**Background**

A rental firm hires out small drill rigs, work platforms and carriers. A machine builder assembles them for the firm and needs a rubber track undercarriage for them, delivered without motors. Hirers drive it through mud, over kerbs and into stones, and seldom report damage.

**Goals**

- Carry 2,000 kg.
- Take 2,000 N m at each track's drive wheel and reach 4.5 km/h.
- Turn on the spot fully loaded, even when only the ends of the tracks touch the ground.
- Keep the mean ground pressure on firm ground below 60 kPa.
- Weigh 400 kg.
- Survive stones caught in the track and blows against kerbs.
- Run 1,000 hours without greasing the wheels, in mud and under a pressure washer.
- Let two people tension or change a track on site with hand tools, without removing a wheel.

**Constraints**

- Volume: 150 units a year.
- Size: at most 2,200 mm long, 1,900 mm wide and 520 mm high.
- Ground clearance between the tracks: at least 120 mm.
- Upper machine: its mounting faces lie at most 280 mm above the ground. It bolts on at four points, 826 mm apart lengthwise and 910 mm across. Each point has two M12 screws, 138 mm apart lengthwise.
- Motors: supplied by the builder with brakes, valves and hoses, and placed between the tracks. Each gives up to 75 N m and 2,300 rpm. It has an SAE B pilot of 101.6 mm, a 30 mm shaft with an 8 mm DIN 6885 key, and an adapter with four M8 screws on a 124 mm circle.
- Tracks: the firm stocks belts 250 mm wide with 52.5 mm pitch. Their guide horns are 24 mm high and 30 mm apart. The number of links is open.
- The maker builds running gear. It has machining, welding, plate, sawing and paint shops, and suppliers of forgings, mouldings, castings, gears, springs and heat treatment.

# The design

**What the ground does to it**

Loaded, the unit weighs about 2,460 kg, or 24.1 kN. At rest each side carries 12 kN. On a kerb one roller can take all of that, and with friction of 0.7 it also sees 8.4 kN sideways.

Turning on the track ends is the hardest drive case. The skid moment is 0.7 × 24.1 × 1.526 / 2 = 12.9 kN m. Over a 1.43 m gauge that asks 9.0 kN of each track. The rated torque gives 2,000 N m / 0.184 m = 10.9 kN.

**A low frame between the tracks**

Cross members laid over the side beams would put the mounting face above 400 mm, and the limit is 280. The tubes therefore run into the sides of the beams and form a rigid H. Their undersides are at 135 mm, and 12 mm pads bring the mounting face to 247 mm. A pivoting side frame would follow the ground better, but a drill rig needs a steady base.

The tubes are 80 x 100 x 4 mm. One pad's 4.9 kN acts 260 mm from the track's centre, which gives 1.28 kN m, or 32 MPa. With the payload on one diagonal a pad takes 9.8 kN, the nearer track carries 8.0 kN of it, and the tube sees 52 MPa.

Each side beam is an inverted channel of 5 mm S355, 165 mm wide and 202 mm high. A closed box above the rollers was the alternative. Under the same top face, with 5 mm walls and 5 mm of air over the rollers, it leaves 113 mm inside for a 116 mm recoil spring. It would have to be taller, and the rollers would need brackets below it. The open channel takes them between its walls and drops its mud.

An open channel twists easily, so webs stand inside it behind the tube walls. They are 4 mm thick at the first tube, where the end plate backs the other wall, and 15 mm at the second, where the spring leaves only 16.5 mm of web at each side. With 10 mm there, I estimate 410 MPa at the edge of the spring's opening in a stalled turn, and S355 yields at 355. The stress falls as the web thickens, so 15 mm brings it to 410 × 10 / 15 = 273 MPa.

**Wheels under the belt**

At 60 kPa the tracks must lie flat over at least 804 mm. Five rollers at 240 mm spacing give 960 mm. Three over the same length would save about 17 kg, but the pads' centre lies 91 mm behind the rollers' centre, and the rear roller would then carry 4.9 kN at rest instead of 3.2.

Eighty links close round a 22-tooth sprocket, an idler with 280 mm treads and one carrier roller per side. All but the carrier roller are guided between the horns: the idler's rib is 24 mm wide in the 30 mm gap, and the sprocket is 25 mm.

Rollers and idlers turn on bronze bushes in oil, between metal face seals, because lip seals in standing mud would not keep grit out for 1,000 hours. On a kerb each end of a roller carries 6 kN, and the side thrust, 8.4 kN × 50 mm over 149 mm between the supports, adds 2.8 kN at one of them. The shaft then sees 8.8 kN × 53 mm on a 29.88 mm journal, or 178 MPa, while quenched and tempered 42CrMo4 of this size yields at 750. Welded seats carry the roller's collars, so the M14 bolts only hold it in place. The carrier roller is lightly loaded and sits above standing mud, so it has two 6205 ball bearings and a lip seal.

**From 75 N m to 2,000**

The motor's torque asks for a ratio of at least 26.7. Its speed allows at most 35, since the sprocket moves the track 1.155 m per turn. One planetary stage with a 17-tooth sun and a 79-tooth ring gives 5.6 and would need 354 N m. Two such stages, with the second carrier held still, give 30.9. The motor then supplies 65 N m plus losses.

Both stages have the same tooth numbers at module 2, so one ring cut in the drum serves both. The first has three planets 11 mm wide. The second has four planets 35 mm wide, each passing 366 N m / 17 mm / 4 = 5.4 kN at the sun. I estimate 1,430 MPa on these flanks with load factors, against 1,500 allowed. That is thin and must be tested.

The drum turns on two tapered roller bearings, with the sprocket's plane between them. The fixed spindle is ductile iron. Where it is 107.9 mm outside and 96 mm inside, the second carrier's 2,065 N m gives 22 MPa of shear. Eighteen M10 screws hold it to the frame, each with a 1.2 kN share of the torque. Metal face seals close the drum against the spindle, and a lip seal closes the input.

**Tension that gives way to a stone**

A tensioning screw would stand in mud for months and seize. A grease cylinder does the same work with a hand gun. It moves the idler 25 mm forward, or 45 mm back, which frees about 90 mm of track.

A rigid cylinder would pass every blow to the frame, so a coil spring sits between cylinder and idler. Full drive can put 2 × 10.9 = 21.8 kN on the idler. The spring is preloaded to 443 N/mm × 53 mm = 23.5 kN, so that it stays still until something strikes. That is only 8% more, so its maker must guarantee over 21.8 kN at 280 mm length, after tolerance and settling. After 25 mm of recoil it carries 34.6 kN, and the grease on the 40 mm plunger stands at 275 bar.

The cylinder lies partly inside the spring. End to end they would take at least 74 mm more beam. Two stops on the beam walls catch the yoke 45.5 mm behind its taut place, so the idler stays 1 mm short of the end of its slot. A jig must set them that closely for welding.

**Making 150 a year**

- Frame plates are laser cut from S355 and welded. The beam is too deep for its width to be closed on the shop's brake, so it is two halves with one bend each, butt welded along the top.
- Spindle, drum, sprocket and idler are castings, since they would waste much bar and 300 a year do not repay forging dies. The spindle is iron, the others 42CrMo4. Grooves in the drum let the shaping tool run out.
- Shafts, collars, flanges and carriers are turned. The journals and treads of bottom rollers and idlers are induction hardened. Suns, planets and their pins are case-hardened 16MnCr5.
- Tracks, bearings, seals, the grease valve and screws are bought.

**Building and servicing it**

The side frames are welded first, then joined by the tubes and painted. The hubs are built complete and bolted on. The idler, spring and cylinder are assembled on the bench and slide in from the front until the plunger finds its socket. One screw from below keeps it there. The rollers are lifted in from below.

To change a track, one opens the grease valve through a 100 mm hole in the outer wall, pushes the idler back and levers the belt off. There are no cables or hoses. Between the two motor flanges 1,230 mm stay free for the builder's.

**Check against the brief**

- Payload 2,000 kg: the tubes reach 52 MPa on a diagonal; the whole frame is to be tested.
- 2,000 N m per drive wheel: 65 N m plus losses of the motor's 75; gear life to be tested. A full 75 N m would give up to 2,320 N m, more than gears and recoil spring are sized for, so the builder must limit the motors' torque to those 65 N m plus losses.
- Speed: met, 2,300 rpm / 30.9 × 1.155 m gives 5.2 km/h, and 4.5 are asked.
- Turning on the track ends: the pull is enough, but the strength is missed locally. In a stalled turn the beam webs stay below yield, at 273 MPa; turns to either side reverse this stress, and the webs' fatigue life has to be worked out before release. But full side thrust at the sprocket on top of full drive would yield a few millimetres at the ends of the drive bracket's welds. The bracket needs a thicker guard band with heavier welds; their sizes have to be worked out for this load, and they add mass. The model below still has the weaker bracket, and no unit may be delivered until it is changed.
- Ground pressure: met, 24.1 kN / (2 × 0.25 m × 0.96 m) = 50 kPa mean, below 60. It is higher at the rear because of the 91 mm offset.
- Mass: missed, about 462 kg. The tracks take 138 kg, the frame 134, the hubs 81, the idlers with tensioners 62, and the rollers 47. Even three bottom rollers a side would save only 17 of the 62 kg too many, so I have to ask the builder: is 462 kg acceptable, plus what the stronger bracket adds?
- Size: met, 1,985 mm long with the idler fully forward, 1,688 wide and 458 high, within 2,200, 1,900 and 520.
- Clearance and mounting height: met, 135 mm (at least 120) and 247 mm (at most 280).
- Upper machine, motor and track interfaces: met in size. The pads lie 826 by 910 mm apart, with M12 holes at 138 mm; the hub has a 101.6 mm recess, a 30 mm bore with an 8 mm keyway and four M8 on 124 mm; the guides fit the track's 30 mm gap. Open is the motors' full torque: I have yet to ask whether the builder can limit it. The hubs have no brake, so the machine stands on a slope only by the motors' brakes.
- Stones and blows: to be tested. The spring reaches about 930 MPa of corrected shear at its stop, so its maker presets it. I see no reserve beyond 100,000 full strokes, and the beam has no room for a larger coil.
- 1,000 hours in mud and washing: to be tested.
- Tensioning and track change by two people: to be tested.
- 150 a year: the processes suit it; not costed.

design.py (build123d, millimetres) builds the pieces and their assembly, and ends with product, the parts list, where each made piece names the folder of its shop programs. Part 1 of 3:

FILE: design.py
"""Rubber track undercarriage for 2 t, sold without motors: H frame, two planetary hubs, two grease tensioners."""
import math

from build123d import *

# x runs from the sprocket axis to the idler, z up from the floor. u is measured outward from a track's centre plane.

SIDES = {-1: "right", 1: "left"}
GAUGE, PAYLOAD = 1430, 2000
EDGE_BREAK = 0.4  # on cut edges that a hand meets; they are drawn square

# Track 250 x 52.5 x 80. Heights are measured outward from the cord line.
PITCH, LINKS, TRACK_W, CORE_ANGLE = 52.5, 80, 250, 87
TREAD, CARCASS, INNER_FACE, HORN_TOP, EDGE_T, CROWN = 32, 8, -17, -41, 8, 60
GUIDE_IN, GUIDE_OUT, HORN_L, WINDOW_L = 30, 79, 44, 28
LUG_FOOT = [(-42, 19), (40, 19), (43, 62), (24, 140), (-31, 140), (-29, 80), (-42, 68)]
LUG_DRAFT, LUG_R, LUG_END, LUG_RIBS, RIB_PITCH, RIB_H = 18, 14, 103, 7, 9.5, 0.7
BLEND_H, BLEND_ANGLE = 13, 50  # below this height a lug's flanks flare out into the carcass
FLEX_W, FLEX_DEPTH, FLEX_END = 11, 6, 115  # the grooves between the cores
LABEL_AT, LABEL_L, LABEL_Y, LABEL_H = (19.7, 41.6), 140, (-120, -93), 1.5  # two raised panels inside, placed in pitches from the core on the sprocket

# Wheels
SPROCKET_TEETH, SPROCKET_Z, SPROCKET_D, SPROCKET_W = 22, 226, 384, 25
PITCH_R = SPROCKET_TEETH * PITCH / (2 * math.pi)
GAP_R, GAP_ANGLE, TIP_W, RIM_D, WEB_U = 14, 20, 14, 290, (-1, 10)
IDLER_Z, IDLER_D, IDLER_RIB_D, IDLER_W, IDLER_RIB_W, IDLER_HUB_D = 235, 280, 322, 72, 24, 72
IDLER_HOLES, IDLER_HOLE_D, IDLER_HOLE_BC = 6, 52, 186
IDLER_WEB, IDLER_RIM = (10, 5.5), 9  # the web at the hub and at the rim
ROLLER_X = [308 + 240 * k for k in range(5)]
ROLLER_D, ROLLER_RIB_D, WHEEL_HALF = 88, 110, 48
ROLLER_Z = TREAD - HORN_TOP + ROLLER_D / 2
TOP_X, TOP_Z, TOP_D, TOP_U = 772, 347, 78, (-39, 41)
TOP_SINK = 1.2  # the carrier roller lies between two horns

# Frame
BEAM_X0, BEAM_X1, BEAM_W, BEAM_Z0, BEAM_Z1 = 244, 1608, 165, 98, 300
BEAM_T, BEND_R = 5, 10
INSIDE = BEAM_W / 2 - BEAM_T
NOSE_CUT, AXLE_HOLE = 36, 15
ACCESS_X, ACCESS_Z, ACCESS_D, ACCESS_SCREWS = 955, 226, 100, 118
PLATE_T, THIN_T = 12, 8
END_Z0, NOTCH_W, NOTCH_Z = 80, 76, 124
BAND_R, BAND_U0, BAND_U1, BAND_ENDS, BAND_EDGE, HUB_PLATE_U = 130, -122, -44, (296, 84), 1, -64
GUSSET_L, GUSSET_W, GUSSET_TOE, GUSSET_R = 120, 62, 18, 30
BRACE_L, BRACE_W, BRACE_T = 56, 34, 4  # its reach along the hub plate and along the end plate, and its thickness
NUMBER_W, NUMBER_H, NUMBER_Z = 44, 76, 194
CROSS_W, CROSS_H, CROSS_TOP = 80, 100, 235
CROSS_X = (BEAM_X0 + CROSS_W / 2, 1110)  # the first tube lies against the end plates
CROSS_WALL, CROSS_R = 4, 8
CROSS_L, CROSS_Z = GAUGE - BEAM_W, CROSS_TOP - CROSS_H / 2
PAD_L, PAD_W, PAD_Y, PAD_R, PAD_HOLES = 195, 115, 455, 10, 138
POST_W, POST_T, POST_H, POST_U = 55, 25, 72, -71
BEAD, CAP_W, CAP_H = 5, 10, 2  # leg of the fillet welds, and the cap of the seam behind the end plate
RIM_X0, RIM_X1, RIM_W, RIM_T, RIM_R, SLOT_X, SLOT_W, SLOT_R = 1304, 1602, 138, 10, 4, 1330, 90, 12
RAIL, RAIL_H, RAIL_L, RAIL_PLAY, SIDE_PLAY = 12, 6, 205, 1, 1.5
STOP_L, STOP_W, STOP_NOSE, STOP_TAIL, STOP_GAP = 40, 15, 8, 4, 0.5  # the gap is left to the yoke when the cylinder is fully slackened
BULKHEAD_X, BULKHEAD_Z0, BULKHEAD_T, SOCKET_LEAD, HUB_PLATE_T = 890, 200, 20, 2, 8
BULKHEAD_HOLE_D, BULKHEAD_HOLES = 36, 78  # lightening holes
SADDLE_W, SADDLE_TOP, SADDLE_FLARE, SHIM_T = 56, 144, 4, 1  # the rollers' seats
ROLLER_WEB_T, BEAM_WEB_T = CROSS_WALL, 15
TUBE_WALLS = [[x + way * (CROSS_W - t) / 2 for way in (-1, 1)] for x, t in zip(CROSS_X, (ROLLER_WEB_T, BEAM_WEB_T))]  # the webs lie flush with the tubes' sides
FIRST_ARCH, FIRST_ARCH_R = [(14, 180), (44, 166), (60, SADDLE_TOP), (INSIDE, SADDLE_TOP)], 8  # (u, z) of half the roller web's lower edge
SECOND_ARCH, SECOND_ARCH_R = [(-INSIDE, CROSS_TOP - CROSS_H), (-20, 157), (20, 157), (INSIDE, 182)], 60  # (u, z) of the beam web's lower edge
KEEL_X, KEEL_Z, KEEL_NOTCH = 1327, 120, [(1590, 66), (1430, 41), (1390, 41), (1360, 16)]  # (x, u) round the idler

# Hub, for 2000 N m at the sprocket. The recess takes an SAE B pilot, four M8 hold the motor's adapter, and the input bore has a DIN 6885 keyway.
HUB_TURN, KEY_TURN = -8, -50
MOTOR_PILOT, FLANGE_D, FLANGE_U, RECESS_U = 101.6, 155, -100, -80
FLANGE_BC, FLANGE_SCREWS, MOTOR_BC, FLANGE_PIN, FLANGE_SEAT_U = 130, 8, 124, 10, -91
INPUT_BORE, KEY_W, KEY_TO, SLEEVE_D, SLEEVE_U, KEY_END = 30, 8, 18.3, 65, -84, -42
MOUNT_PILOT, MOUNT_BC, MOUNT_SCREWS, MOUNT_TURN = 160, 190, 18, 10
DRUM_D, DRUM_END, COVER_U = 190, 110, 121
COVER_BC, COVER_SCREWS, COVER_SEAT_U, JACK_ANGLES = 176, 12, 114.5, (165, 345)
PLUG_BC, PLUG_ANGLES = 134, (0, 120, 180)
SPROCKET_PILOT, SPROCKET_BC, SPROCKET_SCREWS, SPROCKET_TURN = 192, 218, 9, CORE_ANGLE - HUB_TURN
MODULE, SUN_Z, PLANET_Z, RING_Z, BACKLASH = 2, 17, 31, 79, 0.1
SHIFT = 0.3  # profile shift: plus on the suns, minus on the planets and the ring
ORBIT = MODULE * (SUN_Z + PLANET_Z) / 2
STEP = RING_Z / SUN_Z
RATIO = (1 + STEP) ** 2 - 1  # 30.9; the drum turns against the input
HUB_SPLINE, INPUT_SPLINE = (2, 40), (0.8, 22)  # module and teeth
MAIN_BEARING, CONE_W, CUP_W, MAIN_U = (107.95, 142.08, 15.88), 15.08, 11.11, (-21, 15)  # LL521849C in LL521810, and the backs of the cones
DRUM_SEAL, DRUM_SEAL_U, LABYRINTH_D = (143, 168, 27), -30.5, 180  # metal face seal, and the plane of its faces
INPUT_BEARING, INPUT_U, INPUT_SEAL = (60, 85, 13), -67, (SLEEVE_D, 80, 8)  # 61912
SNAP_RING = (58.3, 2.3, 1.5)  # SW 60, which has no lugs: groove, height, thickness
SPINDLE_BACK, SPIGOT_END, FLANGE_RING_U, DRUM_BACK, DRUM_FLANGE_U = -41, -45, -59.6, -39, -14
SPINDLE_END, SPLINE_U, SPINDLE_THREAD, SPLINE_PLAY = 28, (3, 18), (105, 2), 0.05
TAB_RING, TAB_D, TAB_T, TAB_W, TABS, TONGUE_R = 126, 145, 1.75, 12, 19, 48  # tab washer DIN 5406 MB21
NUT_D, NUT_U, NUT_SLOTS, NOTCH, NOTCH_R = 140, (MAIN_U[1] + TAB_T, 26), 4, TAB_W + 2, 3  # the nut's slots and the spindle's keyway are alike
RING_U, RING_GAP, COVER_RING_U, COVER_FLOOR, PAD_U = (38, 103), (76, 90), 106.6, 113, (114, 118)
PIN_D, PIN_LOCK, WASHER_D, WASHER_T, END_FLOAT = 25, (3, 20), 42, 1, 0.2
PIN_FIT, NEEDLE_PLAY = PIN_D + 0.04, 0.03  # the planets' bores are ground over their needle cages' size by the pin's excess and this play
FAST = dict(planets=3, d=130, plate=(83.5, 90.5), end=109, width=11, bore=29, cage=10, cages=1)  # first stage
SLOW = dict(planets=4, d=142, plate=(SPINDLE_END, 38), end=81.5, width=35, bore=30, cage=17, cages=2)  # second stage
WINDOW_W, WINDOW_R, WINDOW_FLOOR, CAGE_ROOM, CHEEK_HOLE = 72, 6, 35, 101, 52  # inside both carriers
SUN_END, SUN_SPIGOT, SUN_FLOAT, SUN_BORE = 91, 24.9, 0.3, 20  # the second sun floats between its planets
SHAFT_U, SOCKET_U, SHAFT_WAIST = -23, (-29, -6), 15.5

# Rollers and idler inside
JOURNAL, SHAFT_END_D, BUSH_D, BUSH_L, OIL_GROOVE = 30, 28, 36, 15, (3, 0.8)
JOURNAL_FIT, END_FIT, BUSH_FIT = JOURNAL - 0.12, SHAFT_END_D + 0.04, BUSH_D + 0.07  # a bush's bore closes by up to 0.06 as it is pressed in
BUSH_U, COLLAR_U, COLLAR_END, NECK_D = 29, 32.2, 56, 34
WHEEL_SEAL, SEAL_U, LIP_D = (38, 55, 20), 42.5, 63  # metal face seal, the plane of its faces, and the bore of the lip over it
ROLLER_CHAMBER, IDLER_CHAMBER = 75, (54, 24)
BLOCK_H, BLOCK_T, BLOCK_NOSE, BLOCK_SCREWS, LOCK_PIN = 50, 20, 30, 26, 6
BLOCK_U = INSIDE - SIDE_PLAY - BLOCK_T / 2
TOP_BEARING, TOP_BEARING_U, TOP_SEAL, TOP_CAP_U, TOP_SHAFT_U = (25, 52, 15), (-29, 13), (35, 52, 7), 35, (-78, 33)  # 6205

# Tensioner. The grease stands at 190 bar under the spring's preload and at 275 bar at the end of the recoil.
SLACKEN, TIGHTEN, RECOIL = 45, 25, 25
STUD, FOOT_D, FOOT_L, VALVE_AT, VALVE_SEAT, GREASE_DUCT = 20, 38, 48, 35, 15, (30, 6)
ROD_D, BORE_D, HEAD_L, BARREL_D, BARREL_FLOOR, TIE_D = 40, 45, 17, 56, 14, 28
GLAND_D, GLAND_T, GLAND_NOSE, GLAND_L, GLAND_THREAD = 66, 23, 52, 49, (56, 1.5)
WIPER, ROD_SEAL, GUIDE_RING = (ROD_D, 48, 4), (ROD_D, 50, 9), (ROD_D, BORE_D, 9.5)
GUIDE_PLAY = 0.2  # in the barrel, where no seal runs: room for the acetal ring to grow with warmth and damp
WIPER_AT, ROD_SEAL_AT, GUIDE_AT, GLAND_RING_AT = 1.5, 9, 27, 45.5  # from the back of the gland
BACK_UP_W = 1.4  # the back-up ring on the dry side of the gland's O-ring
GLAND_X = BULKHEAD_X + FOOT_L + 4 + SLACKEN
MOUTH_X, HEAD_X = GLAND_X + GLAND_T, GLAND_X + GLAND_L + TIGHTEN
SEAT_X, SEAT_T = 1053, 10
SPRING_D, SPRING_WIRE, SPRING_COILS, SPRING_L, SPRING_FREE = 116, 23, 8, 280, 333  # 23.5 kN of preload, above twice the track's pull of 10.9 kN
YOKE_X, YOKE_T, CUP_L, CUP_FLOOR, CUP_PILOT = SEAT_X + SEAT_T + SPRING_L, 15, 50, 12, 64

THREAD_PITCH = {5: 0.8, 6: 1, 8: 1.25, 10: 1.5, 12: 1.75, 14: 2, 20: 2.5}


# ---------------------------------------------------------------- geometry helpers
def polar(r, degrees):
    return (r * math.cos(math.radians(degrees)), r * math.sin(math.radians(degrees)))


def contour(start, steps, edge, way):
    """Points (r, z) of steps (diameter, up to z); a pair of diameters is a cone. Outer corners are chamfered, but not at grooves."""
    size = [way * max(d if isinstance(d, tuple) else (d,)) for d, _ in steps]
    groove = [0 < k < len(steps) - 1 and max(size[:k]) > size[k] < max(size[k + 1:]) for k in range(len(steps))]
    points, z0 = [], start
    for k, (d, z1) in enumerate(steps):
        if isinstance(d, tuple):
            points += [(d[0] / 2, z0), (d[1] / 2, z1)]
        else:
            r = d / 2
            for z, other, along in ((z0, k - 1, 1), (z1, k + 1, -1)):
                free = not 0 <= other < len(steps)
                broken = d and (free or size[k] - size[other] >= 4 * edge and not groove[other] and not isinstance(steps[other][0], tuple))
                points += [(r - way * edge, z), (r, z + along * edge)][::along] if broken and edge else [(r, z)]
        z0 = z1
    return [p for k, p in enumerate(points) if not k or p != points[k - 1]]


def turned(start, outside, bore=0, edge=0.5):
    """A turned section: its outer and its inner contour. bore is one diameter or steps."""
    steps = bore if isinstance(bore, list) else [(bore, outside[-1][1])]
    return contour(start, outside, edge, 1), contour(start, steps, edge, -1)


def half_section(section):
    outer, inner = section
    return Plane.XZ * Face(Wire.make_polygon(outer + inner[::-1]))


def spun(section):
    with BuildPart() as piece:
        revolve(half_section(section), Axis.Z)
    return piece.part


def tapped(d, depth, pitch=None):
    """A blind tapped hole at each location, with its tap drill three pitches deeper."""
    pitch = pitch or THREAD_PITCH[d]
    Cylinder(d / 2, depth, align=(Align.CENTER, Align.CENTER, Align.MAX), mode=Mode.SUBTRACT)
    drilled(round(d - pitch + 0.01, 1), depth + 3 * pitch)


def drilled(d, depth):
    Cylinder(d / 2, depth, align=(Align.CENTER, Align.CENTER, Align.MAX), mode=Mode.SUBTRACT)


def circle_of(bc, count, first=0):
    return [polar(bc / 2, first + 360 * k / count) for k in range(count)]


def on_face(z, points, way=1):
    """Locations on a face at z that looks along way."""
    return Locations(*[Pos(x, y, z) * Rot(0 if way > 0 else 180, 0, 0) for x, y in points])


def flank(module, teeth, root, tip, thicker):
    """(radius, half angle) along an involute flank of 20 degrees."""
    r, pressure = module * teeth / 2, math.radians(20)
    base = r * math.cos(pressure)
    half = (math.pi * module / 2 + thicker) / (2 * r) + math.tan(pressure) - pressure
    t0, t1 = (math.sqrt(max(v / base, 1) ** 2 - 1) for v in (root, tip))
    rolls = [t0 + (t1 - t0) * k / 4 for k in range(5)]
    return [(base * math.hypot(1, t), math.degrees(half - t + math.atan(t))) for t in rolls]


def toothed(module, teeth, root, tip, thicker):
    """The outline of a gear with a tooth on +X."""
    points, edges, pitch = flank(module, teeth, root, tip, thicker), [], 360 / teeth
    foot = (root, points[0][1])
    for k in range(teeth):
        for way in (-1, 1):
            side = [polar(r, k * pitch + way * a) for r, a in points]
            edges.append(Edge.make_spline([Vector(p) for p in side]))
            if points[0][0] > root + 0.01:
                edges.append(Edge.make_line(polar(root, k * pitch + way * foot[1]), side[0]))
        edges.append(Edge.make_three_point_arc(*[polar(tip, k * pitch + way * points[-1][1]) for way in (-1, 0, 1)]))
        edges.append(Edge.make_three_point_arc(*[polar(root, k * pitch + a) for a in (foot[1], pitch / 2, pitch - foot[1])]))
    return Face(Wire(edges))


def outer_teeth(module, teeth, backlash=BACKLASH, shift=0):
    """Sizes of hobbed teeth: module, teeth, root radius, tip radius, extra thickness."""
    return module, teeth, module * (teeth / 2 + shift - 1.25), module * (teeth / 2 + shift + 1), 2 * shift * module * math.tan(math.radians(20)) - backlash


def inner_teeth(module, teeth, play=BACKLASH, shift=0):
    """Sizes of the room inside inner teeth."""
    return module, teeth, module * (teeth / 2 + shift - 0.8), module * (teeth / 2 + shift + 1.25), 2 * shift * module * math.tan(math.radians(20)) + play


def tooth_gaps(sizes, z0):
    return Pos(0, 0, z0) * (Face(Wire.make_circle(sizes[3] + 2)) - toothed(*sizes))


def tangent(a, b):
    """The outward normal, in degrees, of the line that runs anticlockwise from circle a to circle b (x, z, r)."""
    dx, dz = b[0] - a[0], b[1] - a[1]
    return math.degrees(math.atan2(dz, dx) - math.acos((a[2] - b[2]) / math.hypot(dx, dz)))


def cord_line(idler_x):
    """The track's cord line, anticlockwise from the top of the sprocket: (wheel, first angle, last angle, straight after it)."""
    wheels = [(0, SPROCKET_Z, PITCH_R), *[(x, ROLLER_Z, ROLLER_D / 2 - HORN_TOP) for x in (ROLLER_X[0], ROLLER_X[-1])],
              (idler_x, IDLER_Z, IDLER_D / 2 - HORN_TOP), (TOP_X, TOP_Z, TOP_D / 2 - HORN_TOP - TOP_SINK)]
    runs = []
    for before, wheel, after in zip(wheels[-1:] + wheels, wheels, wheels[1:] + wheels[:1]):
        first = tangent(before, wheel) % 360
        straight = math.sqrt(math.dist(wheel[:2], after[:2]) ** 2 - (wheel[2] - after[2]) ** 2)
        runs.append((wheel, first, first + (tangent(wheel, after) - first) % 360, straight))
    return runs


def taut_idler():
    """Where the idler stands when the track is taut."""
    x = 1500
    for _ in range(8):
        x += (PITCH * LINKS - sum(math.radians(b - a) * w[2] + s for w, a, b, s in cord_line(x))) / 2
    return x


IDLER_X = taut_idler()
BLOCK_L = round(IDLER_X - YOKE_X - YOKE_T)
IDLER_X = YOKE_X + YOKE_T + BLOCK_L
CORD = cord_line(taut_idler())


def on_cord(s):
    """The plane at s along the cord line from the core on the sprocket: X along the track, Y across, Z outward."""
    s = (s + math.radians(CORE_ANGLE - CORD[0][1]) * PITCH_R) % (PITCH * LINKS)
    for (x, z, r), first, last, straight in CORD:
        arc = math.radians(last - first) * r
        if s <= arc + straight:
            angle = first + math.degrees(min(s, arc) / r)
            out, ahead, run = polar(1, angle), polar(1, angle + 90), max(s - arc, 0)
            return Plane((x + r * out[0] + run * ahead[0], 0, z + r * out[1] + run * ahead[1]), (-ahead[0], 0, -ahead[1]), (out[0], 0, out[1]))
        s -= arc + straight


def band_legs():
    """For the upper and the lower leg of the guard band: its outward normal, and the length from its tangent point to the end plate."""
    legs = []
    for z, way in zip(BAND_ENDS, (1, -1)):
        end = (BEAM_X0 - PLATE_T, z - SPROCKET_Z)
        angle = math.degrees(math.atan2(end[1], end[0]) + way * math.acos(BAND_R / math.hypot(*end)))
        inward = max(-THIN_T * math.cos(math.radians(angle)), 0) / abs(math.sin(math.radians(angle)))
        legs.append((angle, math.sqrt(math.hypot(*end) ** 2 - BAND_R ** 2) - inward))
    return legs


def band_point(r, leg, run):
    angle = band_legs()[leg][0]
    return Vector(polar(r, angle)) + Vector(polar(run, angle + (90 if leg else -90)))


def band_inside(leg, x):
    """The height of a leg's inner face at x."""
    cos, sin = polar(1, band_legs()[leg][0])
    return SPROCKET_Z + (BAND_R - THIN_T - x * cos) / sin


def band_outline(r, runs):
    a, b = band_point(r, 0, 0), band_point(r, 1, 0)
    return Wire([Edge.make_three_point_arc(a, (-r, 0), b), *Wire.make_polygon([b, band_point(r, 1, runs[1]), band_point(r, 0, runs[0]), a], close=False).edges()])


def plate(sketch, thickness):
    with BuildPart() as piece:
        extrude(sketch, amount=thickness / 2, both=True)
    return piece.part


# ---------------------------------------------------------------- frame
def beam_half(way, access):  # the channel is too deep for the brake: two halves, butt welded and ground flush
    """One wall of a side beam with its half of the top, on the side way of y."""
    with BuildPart() as beam:
        with BuildSketch(Plane.YZ.offset(BEAM_X0)):
            with Locations((0, BEAM_Z1)):
                RectangleRounded(BEAM_W, 500, BEND_R + BEAM_T, align=(Align.CENTER, Align.MAX))
            with Locations((0, BEAM_Z1 - BEAM_T)):
                RectangleRounded(2 * INSIDE, 500, BEND_R, align=(Align.CENTER, Align.MAX), mode=Mode.SUBTRACT)
            with Locations((way * BEAM_W / 2, BEAM_Z0)):
                Rectangle(BEAM_W, BEAM_Z1, align=(Align.CENTER, Align.MIN), mode=Mode.INTERSECT)
        extrude(amount=BEAM_X1 - BEAM_X0)
        with BuildSketch(Plane.XZ):
            with Locations((BEAM_X1, BEAM_Z0)):
                RegularPolygon(NOSE_CUT, 4)
            with Locations(*[(x, ROLLER_Z) for x in ROLLER_X]):
                Circle(AXLE_HOLE / 2)
            if access:
                with Locations((ACCESS_X, ACCESS_Z)):
                    Circle(ACCESS_D / 2)
                    with GridLocations(ACCESS_SCREWS, 1, 2, 1):
                        Circle(3)  # M6
        extrude(amount=BEAM_W, both=True, mode=Mode.SUBTRACT)
        with BuildSketch(Plane.XY.offset(BEAM_Z1)):
            with Locations((SLOT_X, 0)):
                RectangleRounded(400, SLOT_W, SLOT_R, align=(Align.MIN, Align.CENTER))
        extrude(amount=-BEAM_T, mode=Mode.SUBTRACT)
    return beam.part


def make_right_outer_beam():
    return beam_half(-1, True)


def make_right_inner_beam():
    return beam_half(1, False)


def make_left_outer_beam():
    return beam_half(1, True)


def make_left_inner_beam():
    return beam_half(-1, False)


def make_end_plate():
    half, notch = BEAM_W / 2, NOTCH_W / 2
    with BuildSketch() as outline:
        Polygon((BAND_U0, END_Z0), (-notch, END_Z0), (-notch, NOTCH_Z), (notch, NOTCH_Z), (notch, END_Z0), (half, END_Z0), (half, BEAM_Z1), (BAND_U0, BEAM_Z1), align=None)
        fillet(outline.vertices().filter_by(lambda v: v.X > BAND_U0 + 1), BEND_R + BEAM_T)
    return plate(outline.sketch, PLATE_T)


MOUNT_HOLES = circle_of(MOUNT_BC, MOUNT_SCREWS, MOUNT_TURN)


def inside_band():
    r = BAND_R - THIN_T
    return Face(band_outline(r, [(BEAM_X0 - PLATE_T - polar(r, a)[0]) / abs(math.sin(math.radians(a))) for a, _ in band_legs()]))


def make_hub_plate():
    with BuildPart() as piece:
        extrude(inside_band(), amount=HUB_PLATE_T / 2, both=True)
        Hole(MOUNT_PILOT / 2)
        with Locations(*circle_of(MOUNT_BC, MOUNT_SCREWS, MOUNT_TURN + HUB_TURN)):
            Hole(5.5)
        chamfer(piece.edges().filter_by(GeomType.CIRCLE).filter_by(lambda e: abs(e.radius - MOUNT_PILOT / 2) < 0.01), 0.5)
    return piece.part


def make_guard_band():
    runs, r = [run for _, run in band_legs()], BAND_R - THIN_T
    outer, inner = ([e for e in band_outline(v, runs).edges() if e.center().X < 0.8 * min(runs)] for v in (BAND_R, r))
    ends = [Edge.make_line(band_point(BAND_R, k, runs[k]), band_point(r, k, runs[k])) for k in (0, 1)]
    with BuildPart() as band:
        extrude(Face(Wire(outer + inner + ends)), amount=(BAND_U1 - BAND_U0) / 2, both=True)
        fillet(band.faces().filter_by(Plane.XY).edges().filter_by(lambda e: e.length > 2 * THIN_T), BAND_EDGE)
    return band.part


def make_gusset():
    with BuildSketch() as outline:
        Polygon((0, 0), (GUSSET_L, 0), (GUSSET_L, 6), (GUSSET_TOE + 6, 26), (GUSSET_TOE, GUSSET_W), (0, GUSSET_W), align=None)
        fillet(outline.vertices().filter_by(lambda v: abs(v.Y - 26) < 0.1), GUSSET_R)
    return plate(outline.sketch, THIN_T)


def make_bracket_brace():
    """Closes the corner between hub plate and end plate to a box, behind the sprocket. It stands on the band, and its cut-off corner drains the box."""
    x1, width, foot = BEAM_X0 - PLATE_T, math.hypot(BRACE_L, BRACE_W), (BAND_U1 - PLATE_FACE) / BRACE_W
    x0 = x1 - BRACE_L
    with BuildSketch() as outline:
        Polygon(*[(k * width, band_inside(1, x0 - BRACE_T + k * BRACE_L)) for k in (0, foot)], (width, NOTCH_Z + BEAD),
                (width, band_inside(0, x1)), (0, band_inside(0, x0)), align=None)
    return plate(outline.sketch, BRACE_T)


def make_number_plate():
    with BuildSketch() as outline:
        RectangleRounded(NUMBER_W, NUMBER_H, 3)
    return plate(outline.sketch, PLATE_T)


def make_cross_beam():
    with BuildPart() as tube:
        with BuildSketch():
            RectangleRounded(CROSS_W, CROSS_H, CROSS_R)
            RectangleRounded(CROSS_W - 2 * CROSS_WALL, CROSS_H - 2 * CROSS_WALL, CROSS_R - CROSS_WALL, mode=Mode.SUBTRACT)
        extrude(amount=CROSS_L / 2, both=True)
        with Locations(Pos(0, -CROSS_H / 2, 0) * Rot(90, 0, 0)):
            drilled(6, 2 * CROSS_WALL)  # weld vent and drain
    return tube.part


def make_mounting_pad():
    with BuildSketch() as outline:
        RectangleRounded(PAD_L, PAD_W, PAD_R)
        with GridLocations(PAD_HOLES, 1, 2, 1):
            Circle(6, mode=Mode.SUBTRACT)  # M12
    return plate(outline.sketch, PLATE_T)


def make_carrier_post():
    with BuildPart() as post:
        Box(POST_W, POST_H, POST_T, align=(Align.CENTER, Align.MIN, Align.CENTER))
        with Locations((0, TOP_Z - BEAM_Z1, 0)):
            Hole(TOP_BEARING[0] / 2)
        chamfer(post.edges().filter_by(GeomType.CIRCLE), 0.3)
    return post.part


def make_idler_rim():
    with BuildSketch() as outline:
        with Locations((RIM_X0, 0)):
            RectangleRounded(RIM_X1 - RIM_X0, RIM_W, RIM_R, align=(Align.MIN, Align.CENTER))
        with Locations((SLOT_X, 0)):
            RectangleRounded(400, SLOT_W, SLOT_R, align=(Align.MIN, Align.CENTER), mode=Mode.SUBTRACT)
    return plate(outline.sketch, RIM_T)


def make_guide_rail():
    with BuildPart() as rail:
        Box(RAIL_L, RAIL, RAIL_H)
    return rail.part


def make_yoke_stop():
    """Catches an ear of the yoke when the spring gives way on a slackened cylinder, before the idler meets the end of its slot."""
    with BuildSketch() as outline:
        Polygon((-STOP_L, 0), (0, 0), (0, STOP_W), (-STOP_NOSE, STOP_W), (-STOP_L, STOP_TAIL), align=None)
    return plate(outline.sketch, BEAM_T)


def make_bulkhead():
    """A countersunk socket takes the tensioner's spigot; the keeper screw comes from below."""
    top, bottom, cut = BEAM_Z1 - BEAM_T - IDLER_Z, BULKHEAD_Z0 - IDLER_Z, BEND_R + 2
    with BuildPart() as wall:
        with BuildSketch():
            Polygon((-INSIDE, bottom), (INSIDE, bottom), (INSIDE, top - cut), (INSIDE - cut, top), (cut - INSIDE, top), (-INSIDE, top - cut), align=None)
            Circle(STUD / 2 + 0.5, mode=Mode.SUBTRACT)
            with Locations((0, (top + bottom) / 2)), GridLocations(BULKHEAD_HOLES, 1, 2, 1):
                Circle(BULKHEAD_HOLE_D / 2, mode=Mode.SUBTRACT)
        extrude(amount=BULKHEAD_T / 2, both=True)
        chamfer(wall.edges().filter_by(GeomType.CIRCLE).group_by(SortBy.RADIUS)[0], SOCKET_LEAD)
        with Locations(Pos(0, bottom, 0) * Rot(90, 0, 0)):
            drilled(8, -bottom)  # M8
    return wall.part


def web_outline(arch, radius):
    """Fills the beam above an arch that runs from the inner wall to the outer."""
    with BuildSketch() as outline:
        Polygon(*arch, (INSIDE, BEAM_Z1 - BEAM_T), (-INSIDE, BEAM_Z1 - BEAM_T), align=None)
        fillet(outline.vertices().group_by(Axis.Y)[-1], BEND_R + 1)
        fillet(outline.vertices().filter_by(lambda v: abs(v.X) < INSIDE - 1 and SADDLE_TOP + 1 < v.Y < CROSS_TOP), radius)
    return outline.sketch


def make_beam_web():
    """One stands behind each side wall of the second tube and passes its moments on to the whole beam; its long side faces the tube, and the spring lies in its eye."""
    eye = SPRING_D / 2 + 3
    with BuildSketch() as outline:
        add(web_outline(SECOND_ARCH, SECOND_ARCH_R))
        with Locations((0, IDLER_Z)):
            Circle(eye, mode=Mode.SUBTRACT)
            Rectangle(eye, eye + 1, align=(Align.CENTER, Align.MIN), mode=Mode.SUBTRACT)
    return plate(outline.sketch, BEAM_WEB_T)


def make_roller_web():
    """Stands over the first roller, behind the side wall of the first tube; the end plate backs its other wall."""
    arch = [(-u, z) for u, z in FIRST_ARCH[::-1]] + FIRST_ARCH
    return plate(web_outline(arch, FIRST_ARCH_R), ROLLER_WEB_T)


def make_fork_keel():
    """Ties the walls together under the idler's slot, so that both take its side thrust."""
    half = [(KEEL_X, INSIDE), (KEEL_NOTCH[0][0], INSIDE), *KEEL_NOTCH]
    with BuildSketch() as outline:
        Polygon(*half[::-1], *[(x, -u) for x, u in half], align=None)
        fillet(outline.vertices().filter_by(lambda v: KEEL_X + 1 < v.X < KEEL_NOTCH[0][0] - 1), 20)
    return plate(outline.sketch, THIN_T)


def make_roller_seat():
    """Leads the neck of a roller's collar up to the bolt hole, and takes its load off the bolt."""
    r, bottom = NECK_D / 2 + 0.1, BEAM_Z0 - ROLLER_Z
    with BuildSketch() as outline:
        with Locations((0, bottom)):
            Rectangle(SADDLE_W, SADDLE_TOP - BEAM_Z0, align=(Align.CENTER, Align.MIN))
        Circle(r, mode=Mode.SUBTRACT)
        Polygon((-r, 0), (-r - SADDLE_FLARE, bottom), (r + SADDLE_FLARE, bottom), (r, 0), align=None, mode=Mode.SUBTRACT)
    return plate(outline.sketch, BEAM_T)


# ---------------------------------------------------------------- the weld beads that show
def bead_round(width, depth, radius, reach, on_beam=None):
    """A fillet weld round a rectangle that stands on z = 0, between two limits of x. on_beam: the y of the beam's middle, whose rounded edges it follows."""
    with BuildPart() as bead:
        with BuildSketch() as toe:
            RectangleRounded(width + 2 * BEAD, depth + 2 * BEAD, radius + BEAD)
        extrude(amount=BEAD - 0.2, taper=45)
        if on_beam is not None:
            extrude(toe.sketch, amount=-BEAD)
            with BuildSketch(Plane.YZ):
                with Locations((on_beam, 0)):
                    RectangleRounded(BEAM_W, BEAM_W, BEND_R + BEAM_T, align=(Align.CENTER, Align.MAX))
            extrude(amount=width, both=True, mode=Mode.SUBTRACT)
        with BuildSketch():
            RectangleRounded(width, depth, radius) if radius > 1 else Rectangle(width, depth)
        extrude(amount=BEAD, both=True, mode=Mode.SUBTRACT)
        with Locations((reach[0], 0, 0)):
            Box(reach[1] - reach[0], 2 * depth, 4 * BEAD, align=(Align.MIN, Align.CENTER, Align.CENTER), mode=Mode.INTERSECT)
    return bead.part


def make_first_tube_bead():
    return bead_round(CROSS_W, CROSS_H, CROSS_R, (CROSS_R - CROSS_W / 2, CROSS_W))


def make_second_tube_bead():
    return bead_round(CROSS_W, CROSS_H, CROSS_R, (0, CROSS_W))


def make_post_bead():
    return bead_round(POST_W, POST_T, 0.5, (-POST_W, POST_W), -POST_U - POST_T / 2)


def make_rim_bead():
    length = RIM_X1 - RIM_X0
    return bead_round(length, RIM_W, RIM_R, (-length, length / 2 - RIM_R), 0)


def make_left_bracket_bead():
    """Runs round the hub plate inside the guard band, and out along both ends of the band."""
    room = inside_band()
    with BuildPart() as bead:
        extrude(room, amount=BEAD - 0.2, dir=(0, 0, 1))
        extrude(room - room.chamfer_2d(BEAD, BEAD, room.vertices().group_by(Axis.X)[-1]), amount=HUB_PLATE_U - BAND_U0, dir=(0, 0, 1))
        outlines = [Pos(0, 0, z) * Face(room.outer_wire().offset_2d(z - BEAD)) for z in (0, BEAD - 0.2)]
        loft(outlines, ruled=True, mode=Mode.SUBTRACT)
    return bead.part


def make_right_bracket_bead():
    return mirror(make_left_bracket_bead(), Plane.XY)


def straight_bead(length):
    """A fillet weld along z, in the corner between +X and +Y."""
    with BuildSketch() as section:
        Polygon((0, 0), (BEAD, 0), (0, BEAD), align=None)
    return plate(section.sketch, length)


def make_seam_bead():
    with BuildSketch() as section:
        with BuildLine():
            cap = ThreePointArc((-CAP_W / 2, 0), (0, CAP_H), (CAP_W / 2, 0))
            Line(cap @ 1, cap @ 0)
        make_face()
    return plate(section.sketch, 2 * (INSIDE - BEND_R))


# ---------------------------------------------------------------- hub, along u
def o_ring_groove(d, at, up_to, back_up=0):
    """Steps of a spigot with the groove for an O-ring of 2 mm cord, and for a back-up ring of that width behind it."""
    return [(d - 0.1, at - 1.35 - back_up), (d - 3.1, at + 1.35), (d - 0.1, up_to)]


def window_top(stage):
    """The inner face of a carrier's second cheek."""
    return stage["plate"][1] + stage["width"] + 2 * WASHER_T + END_FLOAT


def pin_holes(stage):
    return circle_of(2 * ORBIT, stage["planets"])


def cage_bore(stage):
    return [(CAGE_ROOM, window_top(stage)), (CHEEK_HOLE, stage["end"])]


PLATE_FACE, CLIP_U = HUB_PLATE_U + HUB_PLATE_T, INPUT_U + INPUT_BEARING[2]
SUN, PLANET, RING = outer_teeth(MODULE, SUN_Z, shift=SHIFT), outer_teeth(MODULE, PLANET_Z, shift=-SHIFT), inner_teeth(MODULE, RING_Z, shift=-SHIFT)
SPIGOT_D, COVER_PILOT, THREAD_U, CLIP_PLAY = 100, 164, MAIN_U[1] + 1, 0.1
CONE_SEAT, INPUT_JOURNAL, INPUT_SEAT = MAIN_BEARING[0] - 0.02, INPUT_BEARING[0] + 0.01, INPUT_BEARING[1] - 0.01
SEAL_FLOORS, CUP_BACKS = [DRUM_SEAL_U + way * DRUM_SEAL[2] / 2 for way in (-1, 1)], (MAIN_U[0] + MAIN_BEARING[2], MAIN_U[1] - MAIN_BEARING[2])
SEAL_HUB, KEYWAY_U = DRUM_SEAL[0] - 3, MAIN_U[1] - 1
CONE_SHOULDER, SHOULDER_U = 116, -40  # the neck that backs the inner cone, and its root
SPINDLE = turned(HUB_PLATE_U, [(MOUNT_PILOT - 0.15, PLATE_FACE), (208, SPINDLE_BACK), (LABYRINTH_D - 2, DRUM_SEAL_U - 1), (CONE_SHOULDER, MAIN_U[0]),
                               (CONE_SEAT, THREAD_U - 4), ((CONE_SEAT, 106), THREAD_U - 3), (102, THREAD_U), (SPINDLE_THREAD[0], SPINDLE_END)],
                 [(SPIGOT_D, SPINDLE_BACK), (96, SPLINE_U[0]), (2 * inner_teeth(*HUB_SPLINE)[2], SPINDLE_END)])
CUP_SEAT, SPROCKET_SEAT, TOP_SEAT = MAIN_BEARING[1] - 0.04, SPROCKET_PILOT - 0.1, TOP_BEARING[1] - 0.015
RUN_OUT, CUP_END = 178, 11
DRUM = turned(DRUM_BACK, [(LABYRINTH_D + 8, DRUM_FLANGE_U), (238, WEB_U[0]), (SPROCKET_SEAT, WEB_U[1] + 1), (DRUM_D, DRUM_END)],
              [(LABYRINTH_D, DRUM_SEAL_U + 1), (DRUM_SEAL[1], SEAL_FLOORS[1]), (CUP_SEAT, CUP_BACKS[0]), (135, CUP_BACKS[1]), (CUP_SEAT, CUP_END), (RUN_OUT, RING_U[0]),
               (2 * RING[2], RING_GAP[0]), (RUN_OUT, RING_GAP[1]), (2 * RING[2], RING_U[1]), (COVER_PILOT, DRUM_END)])
COVER = turned(RING_U[1] + 0.5, [*o_ring_groove(COVER_PILOT, COVER_RING_U, DRUM_END), (DRUM_D, COVER_U)], [(154, COVER_FLOOR), (110, PAD_U[1] - 2), (24, PAD_U[1]), (0, COVER_U)])
FLANGE = turned(FLANGE_U, [(FLANGE_D, HUB_PLATE_U), *o_ring_groove(SPIGOT_D, FLANGE_RING_U, SPIGOT_END)],
                [(MOTOR_PILOT, RECESS_U), (68, RECESS_U + 3), (INPUT_SEAL[1], INPUT_U), (INPUT_SEAT, CLIP_U), (88.5, CLIP_U + 3.1), (INPUT_SEAT, SPIGOT_END)])
SLEEVE = turned(SLEEVE_U, [(SLEEVE_D, INPUT_U), (INPUT_JOURNAL, CLIP_U), (SNAP_RING[0], CLIP_U + SNAP_RING[2] + CLIP_PLAY), (INPUT_JOURNAL, CLIP_U + 8), (48, KEY_END + 10), (28, SOCKET_U[1])],
                [(INPUT_BORE, KEY_END), (38, KEY_END + 5), (0, SOCKET_U[0]), (2 * inner_teeth(*INPUT_SPLINE)[2], SOCKET_U[1])])
NUT = turned(NUT_U[0], [(NUT_D, NUT_U[1])], SPINDLE_THREAD[0])
SUN_D, SUN_BACK = 2 * SUN[3], SLOW["plate"][1]
SUN_SOCKET = (MODULE, SUN_Z, 16.5, SUN_D / 2 - 1.02, SUN[4])
SLOW_CARRIER = turned(SPLINE_U[0] - 8, [(70, SPLINE_U[0] - 2.6), (67, SPLINE_U[0]), (2 * outer_teeth(*HUB_SPLINE)[3], SPLINE_U[1]), (70, SPINDLE_END), (SLOW["d"], SLOW["end"])],
                      [(58, SPINDLE_END + 1), (SUN_SPIGOT + 2 * SUN_FLOAT, SUN_BACK - WASHER_T), (WASHER_D + 1, SUN_BACK), *cage_bore(SLOW)])
FAST_CARRIER = turned(FAST["plate"][0], [(FAST["d"], FAST["end"])], [(2 * SUN_SOCKET[2], FAST["plate"][1]), *cage_bore(FAST)])
SUN_GEAR = turned(SPINDLE_END + 2, [(SUN_SPIGOT, SUN_BACK + 0.05), (SUN_D, FAST["plate"][0]), (SUN_D - 2, SUN_END)], SUN_BORE, 0.3)
SUN_TEETH, SPLINE_D = (SUN_END + END_FLOAT, RING_U[1]), 2 * outer_teeth(*INPUT_SPLINE)[3]
WAIST = [((SPLINE_D, SHAFT_WAIST), SOCKET_U[1] + 4), (SHAFT_WAIST, SOCKET_U[1] + 14), ((SHAFT_WAIST, SPLINE_D), SOCKET_U[1] + 44)]  # the hob runs out here
SUN_SHAFT = turned(SHAFT_U, [(SPLINE_D, SOCKET_U[1]), *WAIST, (SPLINE_D, SUN_TEETH[0] - 0.6), ((SPLINE_D, SPLINE_D + 1.2), SUN_TEETH[0]),
                             (SUN_D, SUN_TEETH[1]), (16, PAD_U[0] - END_FLOAT)])
THRUST_PAD = turned(PAD_U[0], [(24.05, PAD_U[1])])
FLANGE_HOLES, FLANGE_PINS, MOTOR_HOLES = circle_of(FLANGE_BC, FLANGE_SCREWS, 22.5), circle_of(FLANGE_BC, 4), circle_of(MOTOR_BC, 4, 45)
SPROCKET_HOLES, COVER_HOLES = circle_of(SPROCKET_BC, SPROCKET_SCREWS, SPROCKET_TURN), circle_of(COVER_BC, COVER_SCREWS)
PLUG_HOLES, JACK_HOLES = [polar(PLUG_BC / 2, a) for a in PLUG_ANGLES], [polar(COVER_BC / 2, a) for a in JACK_ANGLES]
SLOT_FLOOR, KEYWAY_FLOOR = TAB_RING / 2 + 1, TONGUE_R - 1


def notches(floor, count):
    """Slots for the tab washer's tabs, open outward."""
    with BuildSketch() as slots:
        with PolarLocations(floor, count):
            RectangleRounded(20, NOTCH, NOTCH_R, align=(Align.MIN, Align.CENTER))
    return slots.sketch


def make_spindle():
    with BuildPart() as spindle:
        revolve(half_section(SPINDLE), Axis.Z)
        revolve(half_section(turned(SEAL_FLOORS[0], [(DRUM_SEAL[1], DRUM_SEAL_U)], SEAL_HUB, 0)), Axis.Z, mode=Mode.SUBTRACT)  # the face seal's housing
        revolve(half_section(turned(SHOULDER_U, [(DRUM_SEAL[1], DRUM_SEAL_U)], CONE_SHOULDER, 0)), Axis.Z, mode=Mode.SUBTRACT)  # oil room inside the seal
        extrude(Pos(0, 0, KEYWAY_U) * notches(KEYWAY_FLOOR, 1), amount=SPINDLE_END - KEYWAY_U, mode=Mode.SUBTRACT)
        with on_face(SPINDLE_BACK, MOUNT_HOLES):
            drilled(10, SPINDLE_BACK - PLATE_FACE)  # M10
        with on_face(HUB_PLATE_U, FLANGE_HOLES, -1):
            tapped(8, 16)
        with on_face(HUB_PLATE_U, FLANGE_PINS, -1):
            drilled(FLANGE_PIN, 16)
        extrude(Pos(0, 0, SPLINE_U[0]) * toothed(*inner_teeth(*HUB_SPLINE, 0)), amount=SPINDLE_END - SPLINE_U[0], dir=(0, 0, 1), mode=Mode.SUBTRACT)
    return spindle.part


def make_drum():
    with BuildPart() as drum:
        revolve(half_section(DRUM), Axis.Z)
        with on_face(WEB_U[0], SPROCKET_HOLES):
            drilled(12, WEB_U[0] - DRUM_FLANGE_U)  # M12
        with on_face(DRUM_END, COVER_HOLES):
            tapped(6, 13)
        extrude(Pos(0, 0, RING_U[0]) * toothed(*RING), amount=RING_U[1] - RING_U[0], dir=(0, 0, 1), mode=Mode.SUBTRACT)
    return drum.part


def make_end_cover():
    with BuildPart() as cover:
        revolve(half_section(COVER), Axis.Z)
        with on_face(COVER_U, COVER_HOLES):
            CounterBoreHole(3.3, 5.5, COVER_U - COVER_SEAT_U, COVER_U - DRUM_END)
        with on_face(COVER_U, JACK_HOLES):
            drilled(6, COVER_U - DRUM_END)  # M6
        with on_face(COVER_U, PLUG_HOLES):
            drilled(14, COVER_U - COVER_FLOOR)  # M14x1.5
    return cover.part


def make_motor_flange():
    with BuildPart() as flange:
        revolve(half_section(FLANGE), Axis.Z)
        with on_face(FLANGE_U, FLANGE_HOLES, -1):
            CounterBoreHole(4.5, 7.5, FLANGE_SEAT_U - FLANGE_U, HUB_PLATE_U - FLANGE_U)
        with on_face(FLANGE_U, FLANGE_PINS, -1):
            drilled(FLANGE_PIN, HUB_PLATE_U - FLANGE_U)
        with on_face(FLANGE_U, MOTOR_HOLES, -1):
            tapped(8, 18)
    return flange.part


def make_input_sleeve():
    with BuildPart() as sleeve:
        revolve(half_section(SLEEVE), Axis.Z)
        with Locations((0, 0, SLEEVE_U)):
            Box(KEY_TO, KEY_W, KEY_END - SLEEVE_U, align=(Align.MIN, Align.CENTER, Align.MIN), mode=Mode.SUBTRACT)
        extrude(Pos(0, 0, SHAFT_U - 1) * toothed(*inner_teeth(*INPUT_SPLINE, 0)), amount=20, dir=(0, 0, 1), mode=Mode.SUBTRACT)
    return sleeve.part


def make_bearing_nut():
    with BuildPart() as nut:
        revolve(half_section(NUT), Axis.Z)
        extrude(notches(SLOT_FLOOR, NUT_SLOTS), amount=NUT_U[1], mode=Mode.SUBTRACT)
    return nut.part


def planet_room(stage):
    """What one planet takes out of its carrier: a window between the cheeks, the pin's bore through both, and the hole for the spring pin that locks it."""
    (z0, floor), top, rim = stage["plate"], window_top(stage), stage["d"] / 2
    with BuildPart() as room:
        with BuildSketch(Plane.YZ.offset(WINDOW_FLOOR)):
            with Locations((0, floor)):
                RectangleRounded(WINDOW_W, top - floor, WINDOW_R, align=(Align.CENTER, Align.MIN))
        extrude(amount=rim)
        with Locations((ORBIT, 0, z0)):
            Cylinder(PIN_D / 2, stage["end"] - z0, align=(Align.CENTER, Align.CENTER, Align.MIN))
        with Locations((rim, 0, (z0 + floor) / 2)):
            Cylinder(PIN_LOCK[0] / 2, 2 * (rim - ORBIT), rotation=(0, 90, 0))
    return room.part


def make_slow_carrier():
    room = planet_room(SLOW)
    with BuildPart() as carrier:
        revolve(half_section(SLOW_CARRIER), Axis.Z)
        with PolarLocations(0, SLOW["planets"]):
            add(room, mode=Mode.SUBTRACT)
        extrude(tooth_gaps(outer_teeth(*HUB_SPLINE), SPLINE_U[0]), amount=SPLINE_U[1] - SPLINE_U[0], dir=(0, 0, 1), mode=Mode.SUBTRACT)
    return carrier.part

def make_fast_carrier():
    (z0, z1), room = FAST["plate"], planet_room(FAST)
    with BuildPart() as carrier:
        revolve(half_section(FAST_CARRIER), Axis.Z)
        with PolarLocations(0, FAST["planets"]):
            add(room, mode=Mode.SUBTRACT)
        extrude(Pos(0, 0, z0) * toothed(*SUN_SOCKET), amount=z1 - z0, dir=(0, 0, 1), mode=Mode.SUBTRACT)
    return carrier.part


def make_sun_gear():
    with BuildPart() as sun:
        revolve(half_section(SUN_GEAR), Axis.Z)
        extrude(tooth_gaps(SUN, SUN_BACK), amount=SUN_END - SUN_BACK + 1, dir=(0, 0, 1), mode=Mode.SUBTRACT)
    return sun.part


def make_sun_shaft():
    with BuildPart() as shaft:
        revolve(half_section(SUN_SHAFT), Axis.Z)
        extrude(tooth_gaps(SUN, SUN_END), amount=17, dir=(0, 0, 1), mode=Mode.SUBTRACT)
        extrude(tooth_gaps(outer_teeth(*INPUT_SPLINE, SPLINE_PLAY), SHAFT_U - 1), amount=WAIST[0][1] - SHAFT_U + 2, dir=(0, 0, 1), mode=Mode.SUBTRACT)
    return shaft.part


def planet_bore(stage):
    return stage["bore"] + PIN_FIT - PIN_D + NEEDLE_PLAY


def planet_section(stage):
    return turned(0, [(2 * PLANET[3], stage["width"])], planet_bore(stage))


def planet(stage):
    with BuildPart() as gear:
        revolve(half_section(planet_section(stage)), Axis.Z)
        extrude(tooth_gaps(PLANET, -1), amount=stage["width"] + 2, dir=(0, 0, 1), mode=Mode.SUBTRACT)
    return gear.part


def pin_section(stage):
    return turned(stage["plate"][0] + END_FLOAT, [(PIN_FIT, stage["end"] - END_FLOAT)])


def planet_pin(stage):
    with BuildPart() as pin:
        revolve(half_section(pin_section(stage)), Axis.Z)
        with Locations((0, 0, sum(stage["plate"]) / 2)):
            Cylinder(PIN_LOCK[0] / 2, 2 * PIN_D, rotation=(0, 90, 0), mode=Mode.SUBTRACT)
    return pin.part


def make_fast_planet():
    return planet(FAST)


def make_slow_planet():
    return planet(SLOW)


def make_fast_pin():
    return planet_pin(FAST)


def make_slow_pin():
    return planet_pin(SLOW)


def make_thrust_pad():
    return spun(THRUST_PAD)


def sprocket_gap(wider=0):
    """The gap for one core, on +X."""
    r, centre = GAP_R + wider, Vector(PITCH_R + INNER_FACE + GAP_R - 0.3, 0)
    feet = [centre + Vector(polar(r, way * (90 + GAP_ANGLE))) for way in (-1, 1)]
    tips = [foot + Vector(polar(22, way * GAP_ANGLE)) for foot, way in zip(feet, (-1, 1))]
    return Wire([Edge.make_three_point_arc(feet[0], centre - Vector(r, 0), feet[1]), *Wire.make_polygon([feet[1], tips[1], tips[0], feet[0]], close=False).edges()])


WEB_SEAT, WEB_BACK = SPROCKET_BC / 2 + 12, 2  # the web is thinner outside the screws
SPROCKET = [(SPROCKET_PILOT / 2, WEB_U[1]), (RIM_D / 2 - 2, WEB_U[1]), (RIM_D / 2, SPROCKET_W / 2), (PITCH_R - 10, SPROCKET_W / 2), (SPROCKET_D / 2, TIP_W / 2),
            (SPROCKET_D / 2, -TIP_W / 2), (PITCH_R - 10, -SPROCKET_W / 2), (RIM_D / 2 + 15, -SPROCKET_W / 2), (RIM_D / 2 + 10, WEB_BACK),
            (WEB_SEAT + 5, WEB_BACK), (WEB_SEAT, WEB_U[0]), (SPROCKET_PILOT / 2, WEB_U[0])]


def sprocket_section(points):
    """The half section, with fillets where the web meets the rim."""
    section = Plane.XZ * Face(Wire.make_polygon(points))
    return section.fillet_2d(3, [v for v in section.vertices() if any(math.dist((v.X, v.Z), SPROCKET[k]) < 0.01 for k in (1, 8))])


def make_sprocket():
    with BuildPart() as sprocket:
        revolve(sprocket_section(SPROCKET), Axis.Z)
        chamfer(sprocket.edges().filter_by(GeomType.CIRCLE).filter_by(lambda e: abs(e.radius - SPROCKET_PILOT / 2) < 0.01), 0.5)
        with BuildSketch():
            with PolarLocations(0, SPROCKET_TEETH):
                add(Face(sprocket_gap()))
            with Locations(*circle_of(SPROCKET_BC, SPROCKET_SCREWS)):
                Circle(6.75)
        extrude(amount=SPROCKET_W, both=True, mode=Mode.SUBTRACT)
    return sprocket.part


# ---------------------------------------------------------------- rollers and idler
FLANGE_ROOM, SEAL_BACKS = 46, [SEAL_U + way * WHEEL_SEAL[2] / 2 for way in (-1, 1)]
WHEEL_END = [(FLANGE_ROOM, SEAL_BACKS[0]), (WHEEL_SEAL[1], SEAL_U - 1), (LIP_D, WHEEL_HALF)]


def wheel_bore(chamber, width):
    """From the middle out: the oil chamber, a bush's seat, room for its flange, the face seal's housing, and a lip that overhangs the collar."""
    half = [(chamber, width / 2), (BUSH_D, BUSH_U), *WHEEL_END]
    return [(d, -z) for (d, _), (_, z) in zip(half[:0:-1], half[-2::-1])] + half


def axle(half):
    return turned(-half, [(END_FIT, -COLLAR_U), (JOURNAL_FIT, COLLAR_U), (END_FIT, half)], edge=0.4)


COLLAR_HUB = WHEEL_SEAL[0] - 1


def collar_section(end):
    """A hub that takes the bush's side thrust, a cup for the standing half of the face seal, and for a roller the neck that lies in its seat."""
    return turned(COLLAR_U, [(COLLAR_HUB, SEAL_U + 1), (LIP_D - 2, COLLAR_END), *[(NECK_D, end)] * (end > COLLAR_END)], SHAFT_END_D - 0.01)


def collar(section):
    with BuildPart() as piece:
        revolve(half_section(section), Axis.Z)
        revolve(half_section(turned(SEAL_U, [(WHEEL_SEAL[1], SEAL_BACKS[1])], COLLAR_HUB, 0)), Axis.Z, mode=Mode.SUBTRACT)
    return piece.part


def oil_duct(end):
    """From a plug in the shaft's end to the chamber between the bushes."""
    with on_face(end, [(0, 0)]):
        tapped(8, PLUG_AT + 10)
        drilled(DUCT_D, end + 3)
    with Locations(Pos(JOURNAL / 2, 0, 0) * Rot(0, 90, 0)):
        drilled(4, JOURNAL / 2)


ROLLER = turned(-WHEEL_HALF, [(LIP_D + 5, -34), (ROLLER_D, -12), ((ROLLER_D, ROLLER_RIB_D), -8), (ROLLER_RIB_D, 8), ((ROLLER_RIB_D, ROLLER_D), 12), (ROLLER_D, 34), (LIP_D + 5, WHEEL_HALF)],
                wheel_bore(ROLLER_CHAMBER, 2 * (BUSH_U - BUSH_L)))
ROLLER_HALF, IDLER_HALF = INSIDE - SHIM_T, BLOCK_U + BLOCK_T / 2 - 0.5  # shims fill what the welded beam is wider than a roller's shaft
ROLLER_SHAFT, IDLER_SHAFT = axle(ROLLER_HALF), axle(IDLER_HALF)
BUSH = turned(BUSH_U - BUSH_L, [(BUSH_FIT, BUSH_U), (FLANGE_ROOM - 4, COLLAR_U - END_FLOAT)], JOURNAL)
COLLAR, IDLER_COLLAR = collar_section(ROLLER_HALF - END_FLOAT), collar_section(COLLAR_END)
AXLE_THREAD, PLUG_AT, DUCT_D = 22, 28, 6.8
POST_FACE, TOP_CLIP_U = POST_U + POST_T, TOP_BEARING_U[1] + TOP_BEARING[2]
TOP_SHELL = turned(TOP_U[0], [(TOP_D, TOP_U[0] + 9), (TOP_D - 2, TOP_U[0] + 11), (TOP_D, TOP_U[1])],
                   [(TOP_SEAT, TOP_BEARING_U[0] + TOP_BEARING[2]), (47, TOP_BEARING_U[0] + TOP_BEARING[2] + 3), (68, TOP_BEARING_U[1] - 3), (47, TOP_BEARING_U[1]), (TOP_SEAT, TOP_CAP_U), (68, TOP_U[1])])
TOP_SHAFT = turned(TOP_SHAFT_U[0], [(24.97, POST_U - 1.3), (23.9, POST_U), (24.97, POST_FACE), ((24.97, 25.01), POST_FACE + 1),
                                    (25.01, TOP_BEARING_U[0] + TOP_BEARING[2]), (31, TOP_BEARING_U[1]), (25.01, TOP_CLIP_U), (23.9, TOP_CLIP_U + 1.3), (25.01, TOP_SHAFT_U[1])])
TOP_COLLAR = turned(POST_FACE, [(72, TOP_U[0] - 1), (TOP_SEAL[0], TOP_BEARING_U[0] - 0.5), (33, TOP_BEARING_U[0])], TOP_BEARING[0] - 0.04, 0.3)
TOP_CAP = turned(TOP_CAP_U, [(68.1, TOP_U[1] - 1), (50, TOP_U[1])], edge=0.3)


def make_roller_shell():
    return spun(ROLLER)


def make_roller_shaft():
    with BuildPart() as shaft:
        revolve(half_section(ROLLER_SHAFT), Axis.Z)
        for way in (1, -1):
            with on_face(way * ROLLER_HALF, [(0, 0)], way):
                tapped(14, AXLE_THREAD)
        oil_duct(ROLLER_HALF)
    return shaft.part


def make_idler_shaft():
    with BuildPart() as shaft:
        revolve(half_section(IDLER_SHAFT), Axis.Z)
        with Locations((0, 0, -BLOCK_U), (0, 0, BLOCK_U)):
            Cylinder(LOCK_PIN / 2, 40, rotation=(90, 0, 0), mode=Mode.SUBTRACT)
        oil_duct(IDLER_HALF)
    return shaft.part


def make_bush():
    """A groove along its bore carries oil to the journal, the thrust face and the seal."""
    with BuildPart() as bush:
        revolve(half_section(BUSH), Axis.Z)
        Box(JOURNAL / 2 + OIL_GROOVE[1], OIL_GROOVE[0], COLLAR_U, align=(Align.MIN, Align.CENTER, Align.MIN), mode=Mode.SUBTRACT)
    return bush.part


def make_collar():
    return collar(COLLAR)


def make_idler_collar():
    return collar(IDLER_COLLAR)


def make_carrier_shell():
    return spun(TOP_SHELL)


def make_carrier_shaft():
    with BuildPart() as shaft:
        revolve(half_section(TOP_SHAFT), Axis.Z)
        with on_face(TOP_SHAFT_U[0], [(0, 0)], -1):
            drilled(5, 6)
    return shaft.part


def make_carrier_collar():
    return spun(TOP_COLLAR)


def make_carrier_cap():
    return spun(TOP_CAP)


RIB_ROOT, RIB_LAND, RIB_CROWN, IDLER_EDGE = 3, 6, 16, 1.5


def idler_blank(stock=0):
    """The wheel without its bore. With stock on the hub's faces, the treads and the rib's crown it is the casting."""
    hub, rim, tread, crown = IDLER_HUB_D / 2, IDLER_D / 2 - IDLER_RIM, IDLER_D / 2, IDLER_RIB_D / 2
    side, flank, edge = IDLER_W / 2, IDLER_RIB_W / 2, IDLER_EDGE
    points = [(0, WHEEL_HALF + stock), (hub - 1, WHEEL_HALF + stock), (hub + 1, IDLER_WEB[0] / 2), (rim - 1, IDLER_WEB[1] / 2), (rim, side)]
    if stock:
        points += [(tread + stock - 0.6, side), (tread + stock, flank), (tread + RIB_LAND, flank), (crown - edge, RIB_CROWN / 2), (crown + stock - 0.3, RIB_CROWN / 2 - 0.5), (crown + stock, 0)]
        corners = {5: (2, 3), RIB_ROOT: (6,), 2: (4, 5, 9)}
    else:
        points += [(tread - edge, side), (tread, side - edge), (tread, flank), (tread + RIB_LAND, flank), (crown - edge, RIB_CROWN / 2), (crown, RIB_CROWN / 2 - edge)]
        corners = {5: (2, 3), RIB_ROOT: (7,), 2: (4,)}
    section = Plane.XZ * Face(Wire.make_polygon(points + [(r, -z) for r, z in points[::-1] if z]))
    for radius, numbers in corners.items():
        section = section.fillet_2d(radius, [v for v in section.vertices() if any(math.dist((v.X, abs(v.Z)), points[k]) < 0.01 for k in numbers)])
    with BuildPart() as wheel:
        revolve(section, Axis.Z)
        for way in (1, -1):
            with on_face(0, circle_of(IDLER_HOLE_BC, IDLER_HOLES), way):
                Cone(IDLER_HOLE_D / 2, IDLER_HOLE_D / 2 + 0.4, 10, align=(Align.CENTER, Align.CENTER, Align.MIN), mode=Mode.SUBTRACT)
    return wheel.part


IDLER_BORE = contour(-WHEEL_HALF, wheel_bore(*IDLER_CHAMBER), 0.3, -1)


def make_idler_wheel():
    with BuildPart() as wheel:
        add(idler_blank())
        revolve(half_section((IDLER_BORE, [(0, -WHEEL_HALF), (0, WHEEL_HALF)])), Axis.Z, mode=Mode.SUBTRACT)
    return wheel.part
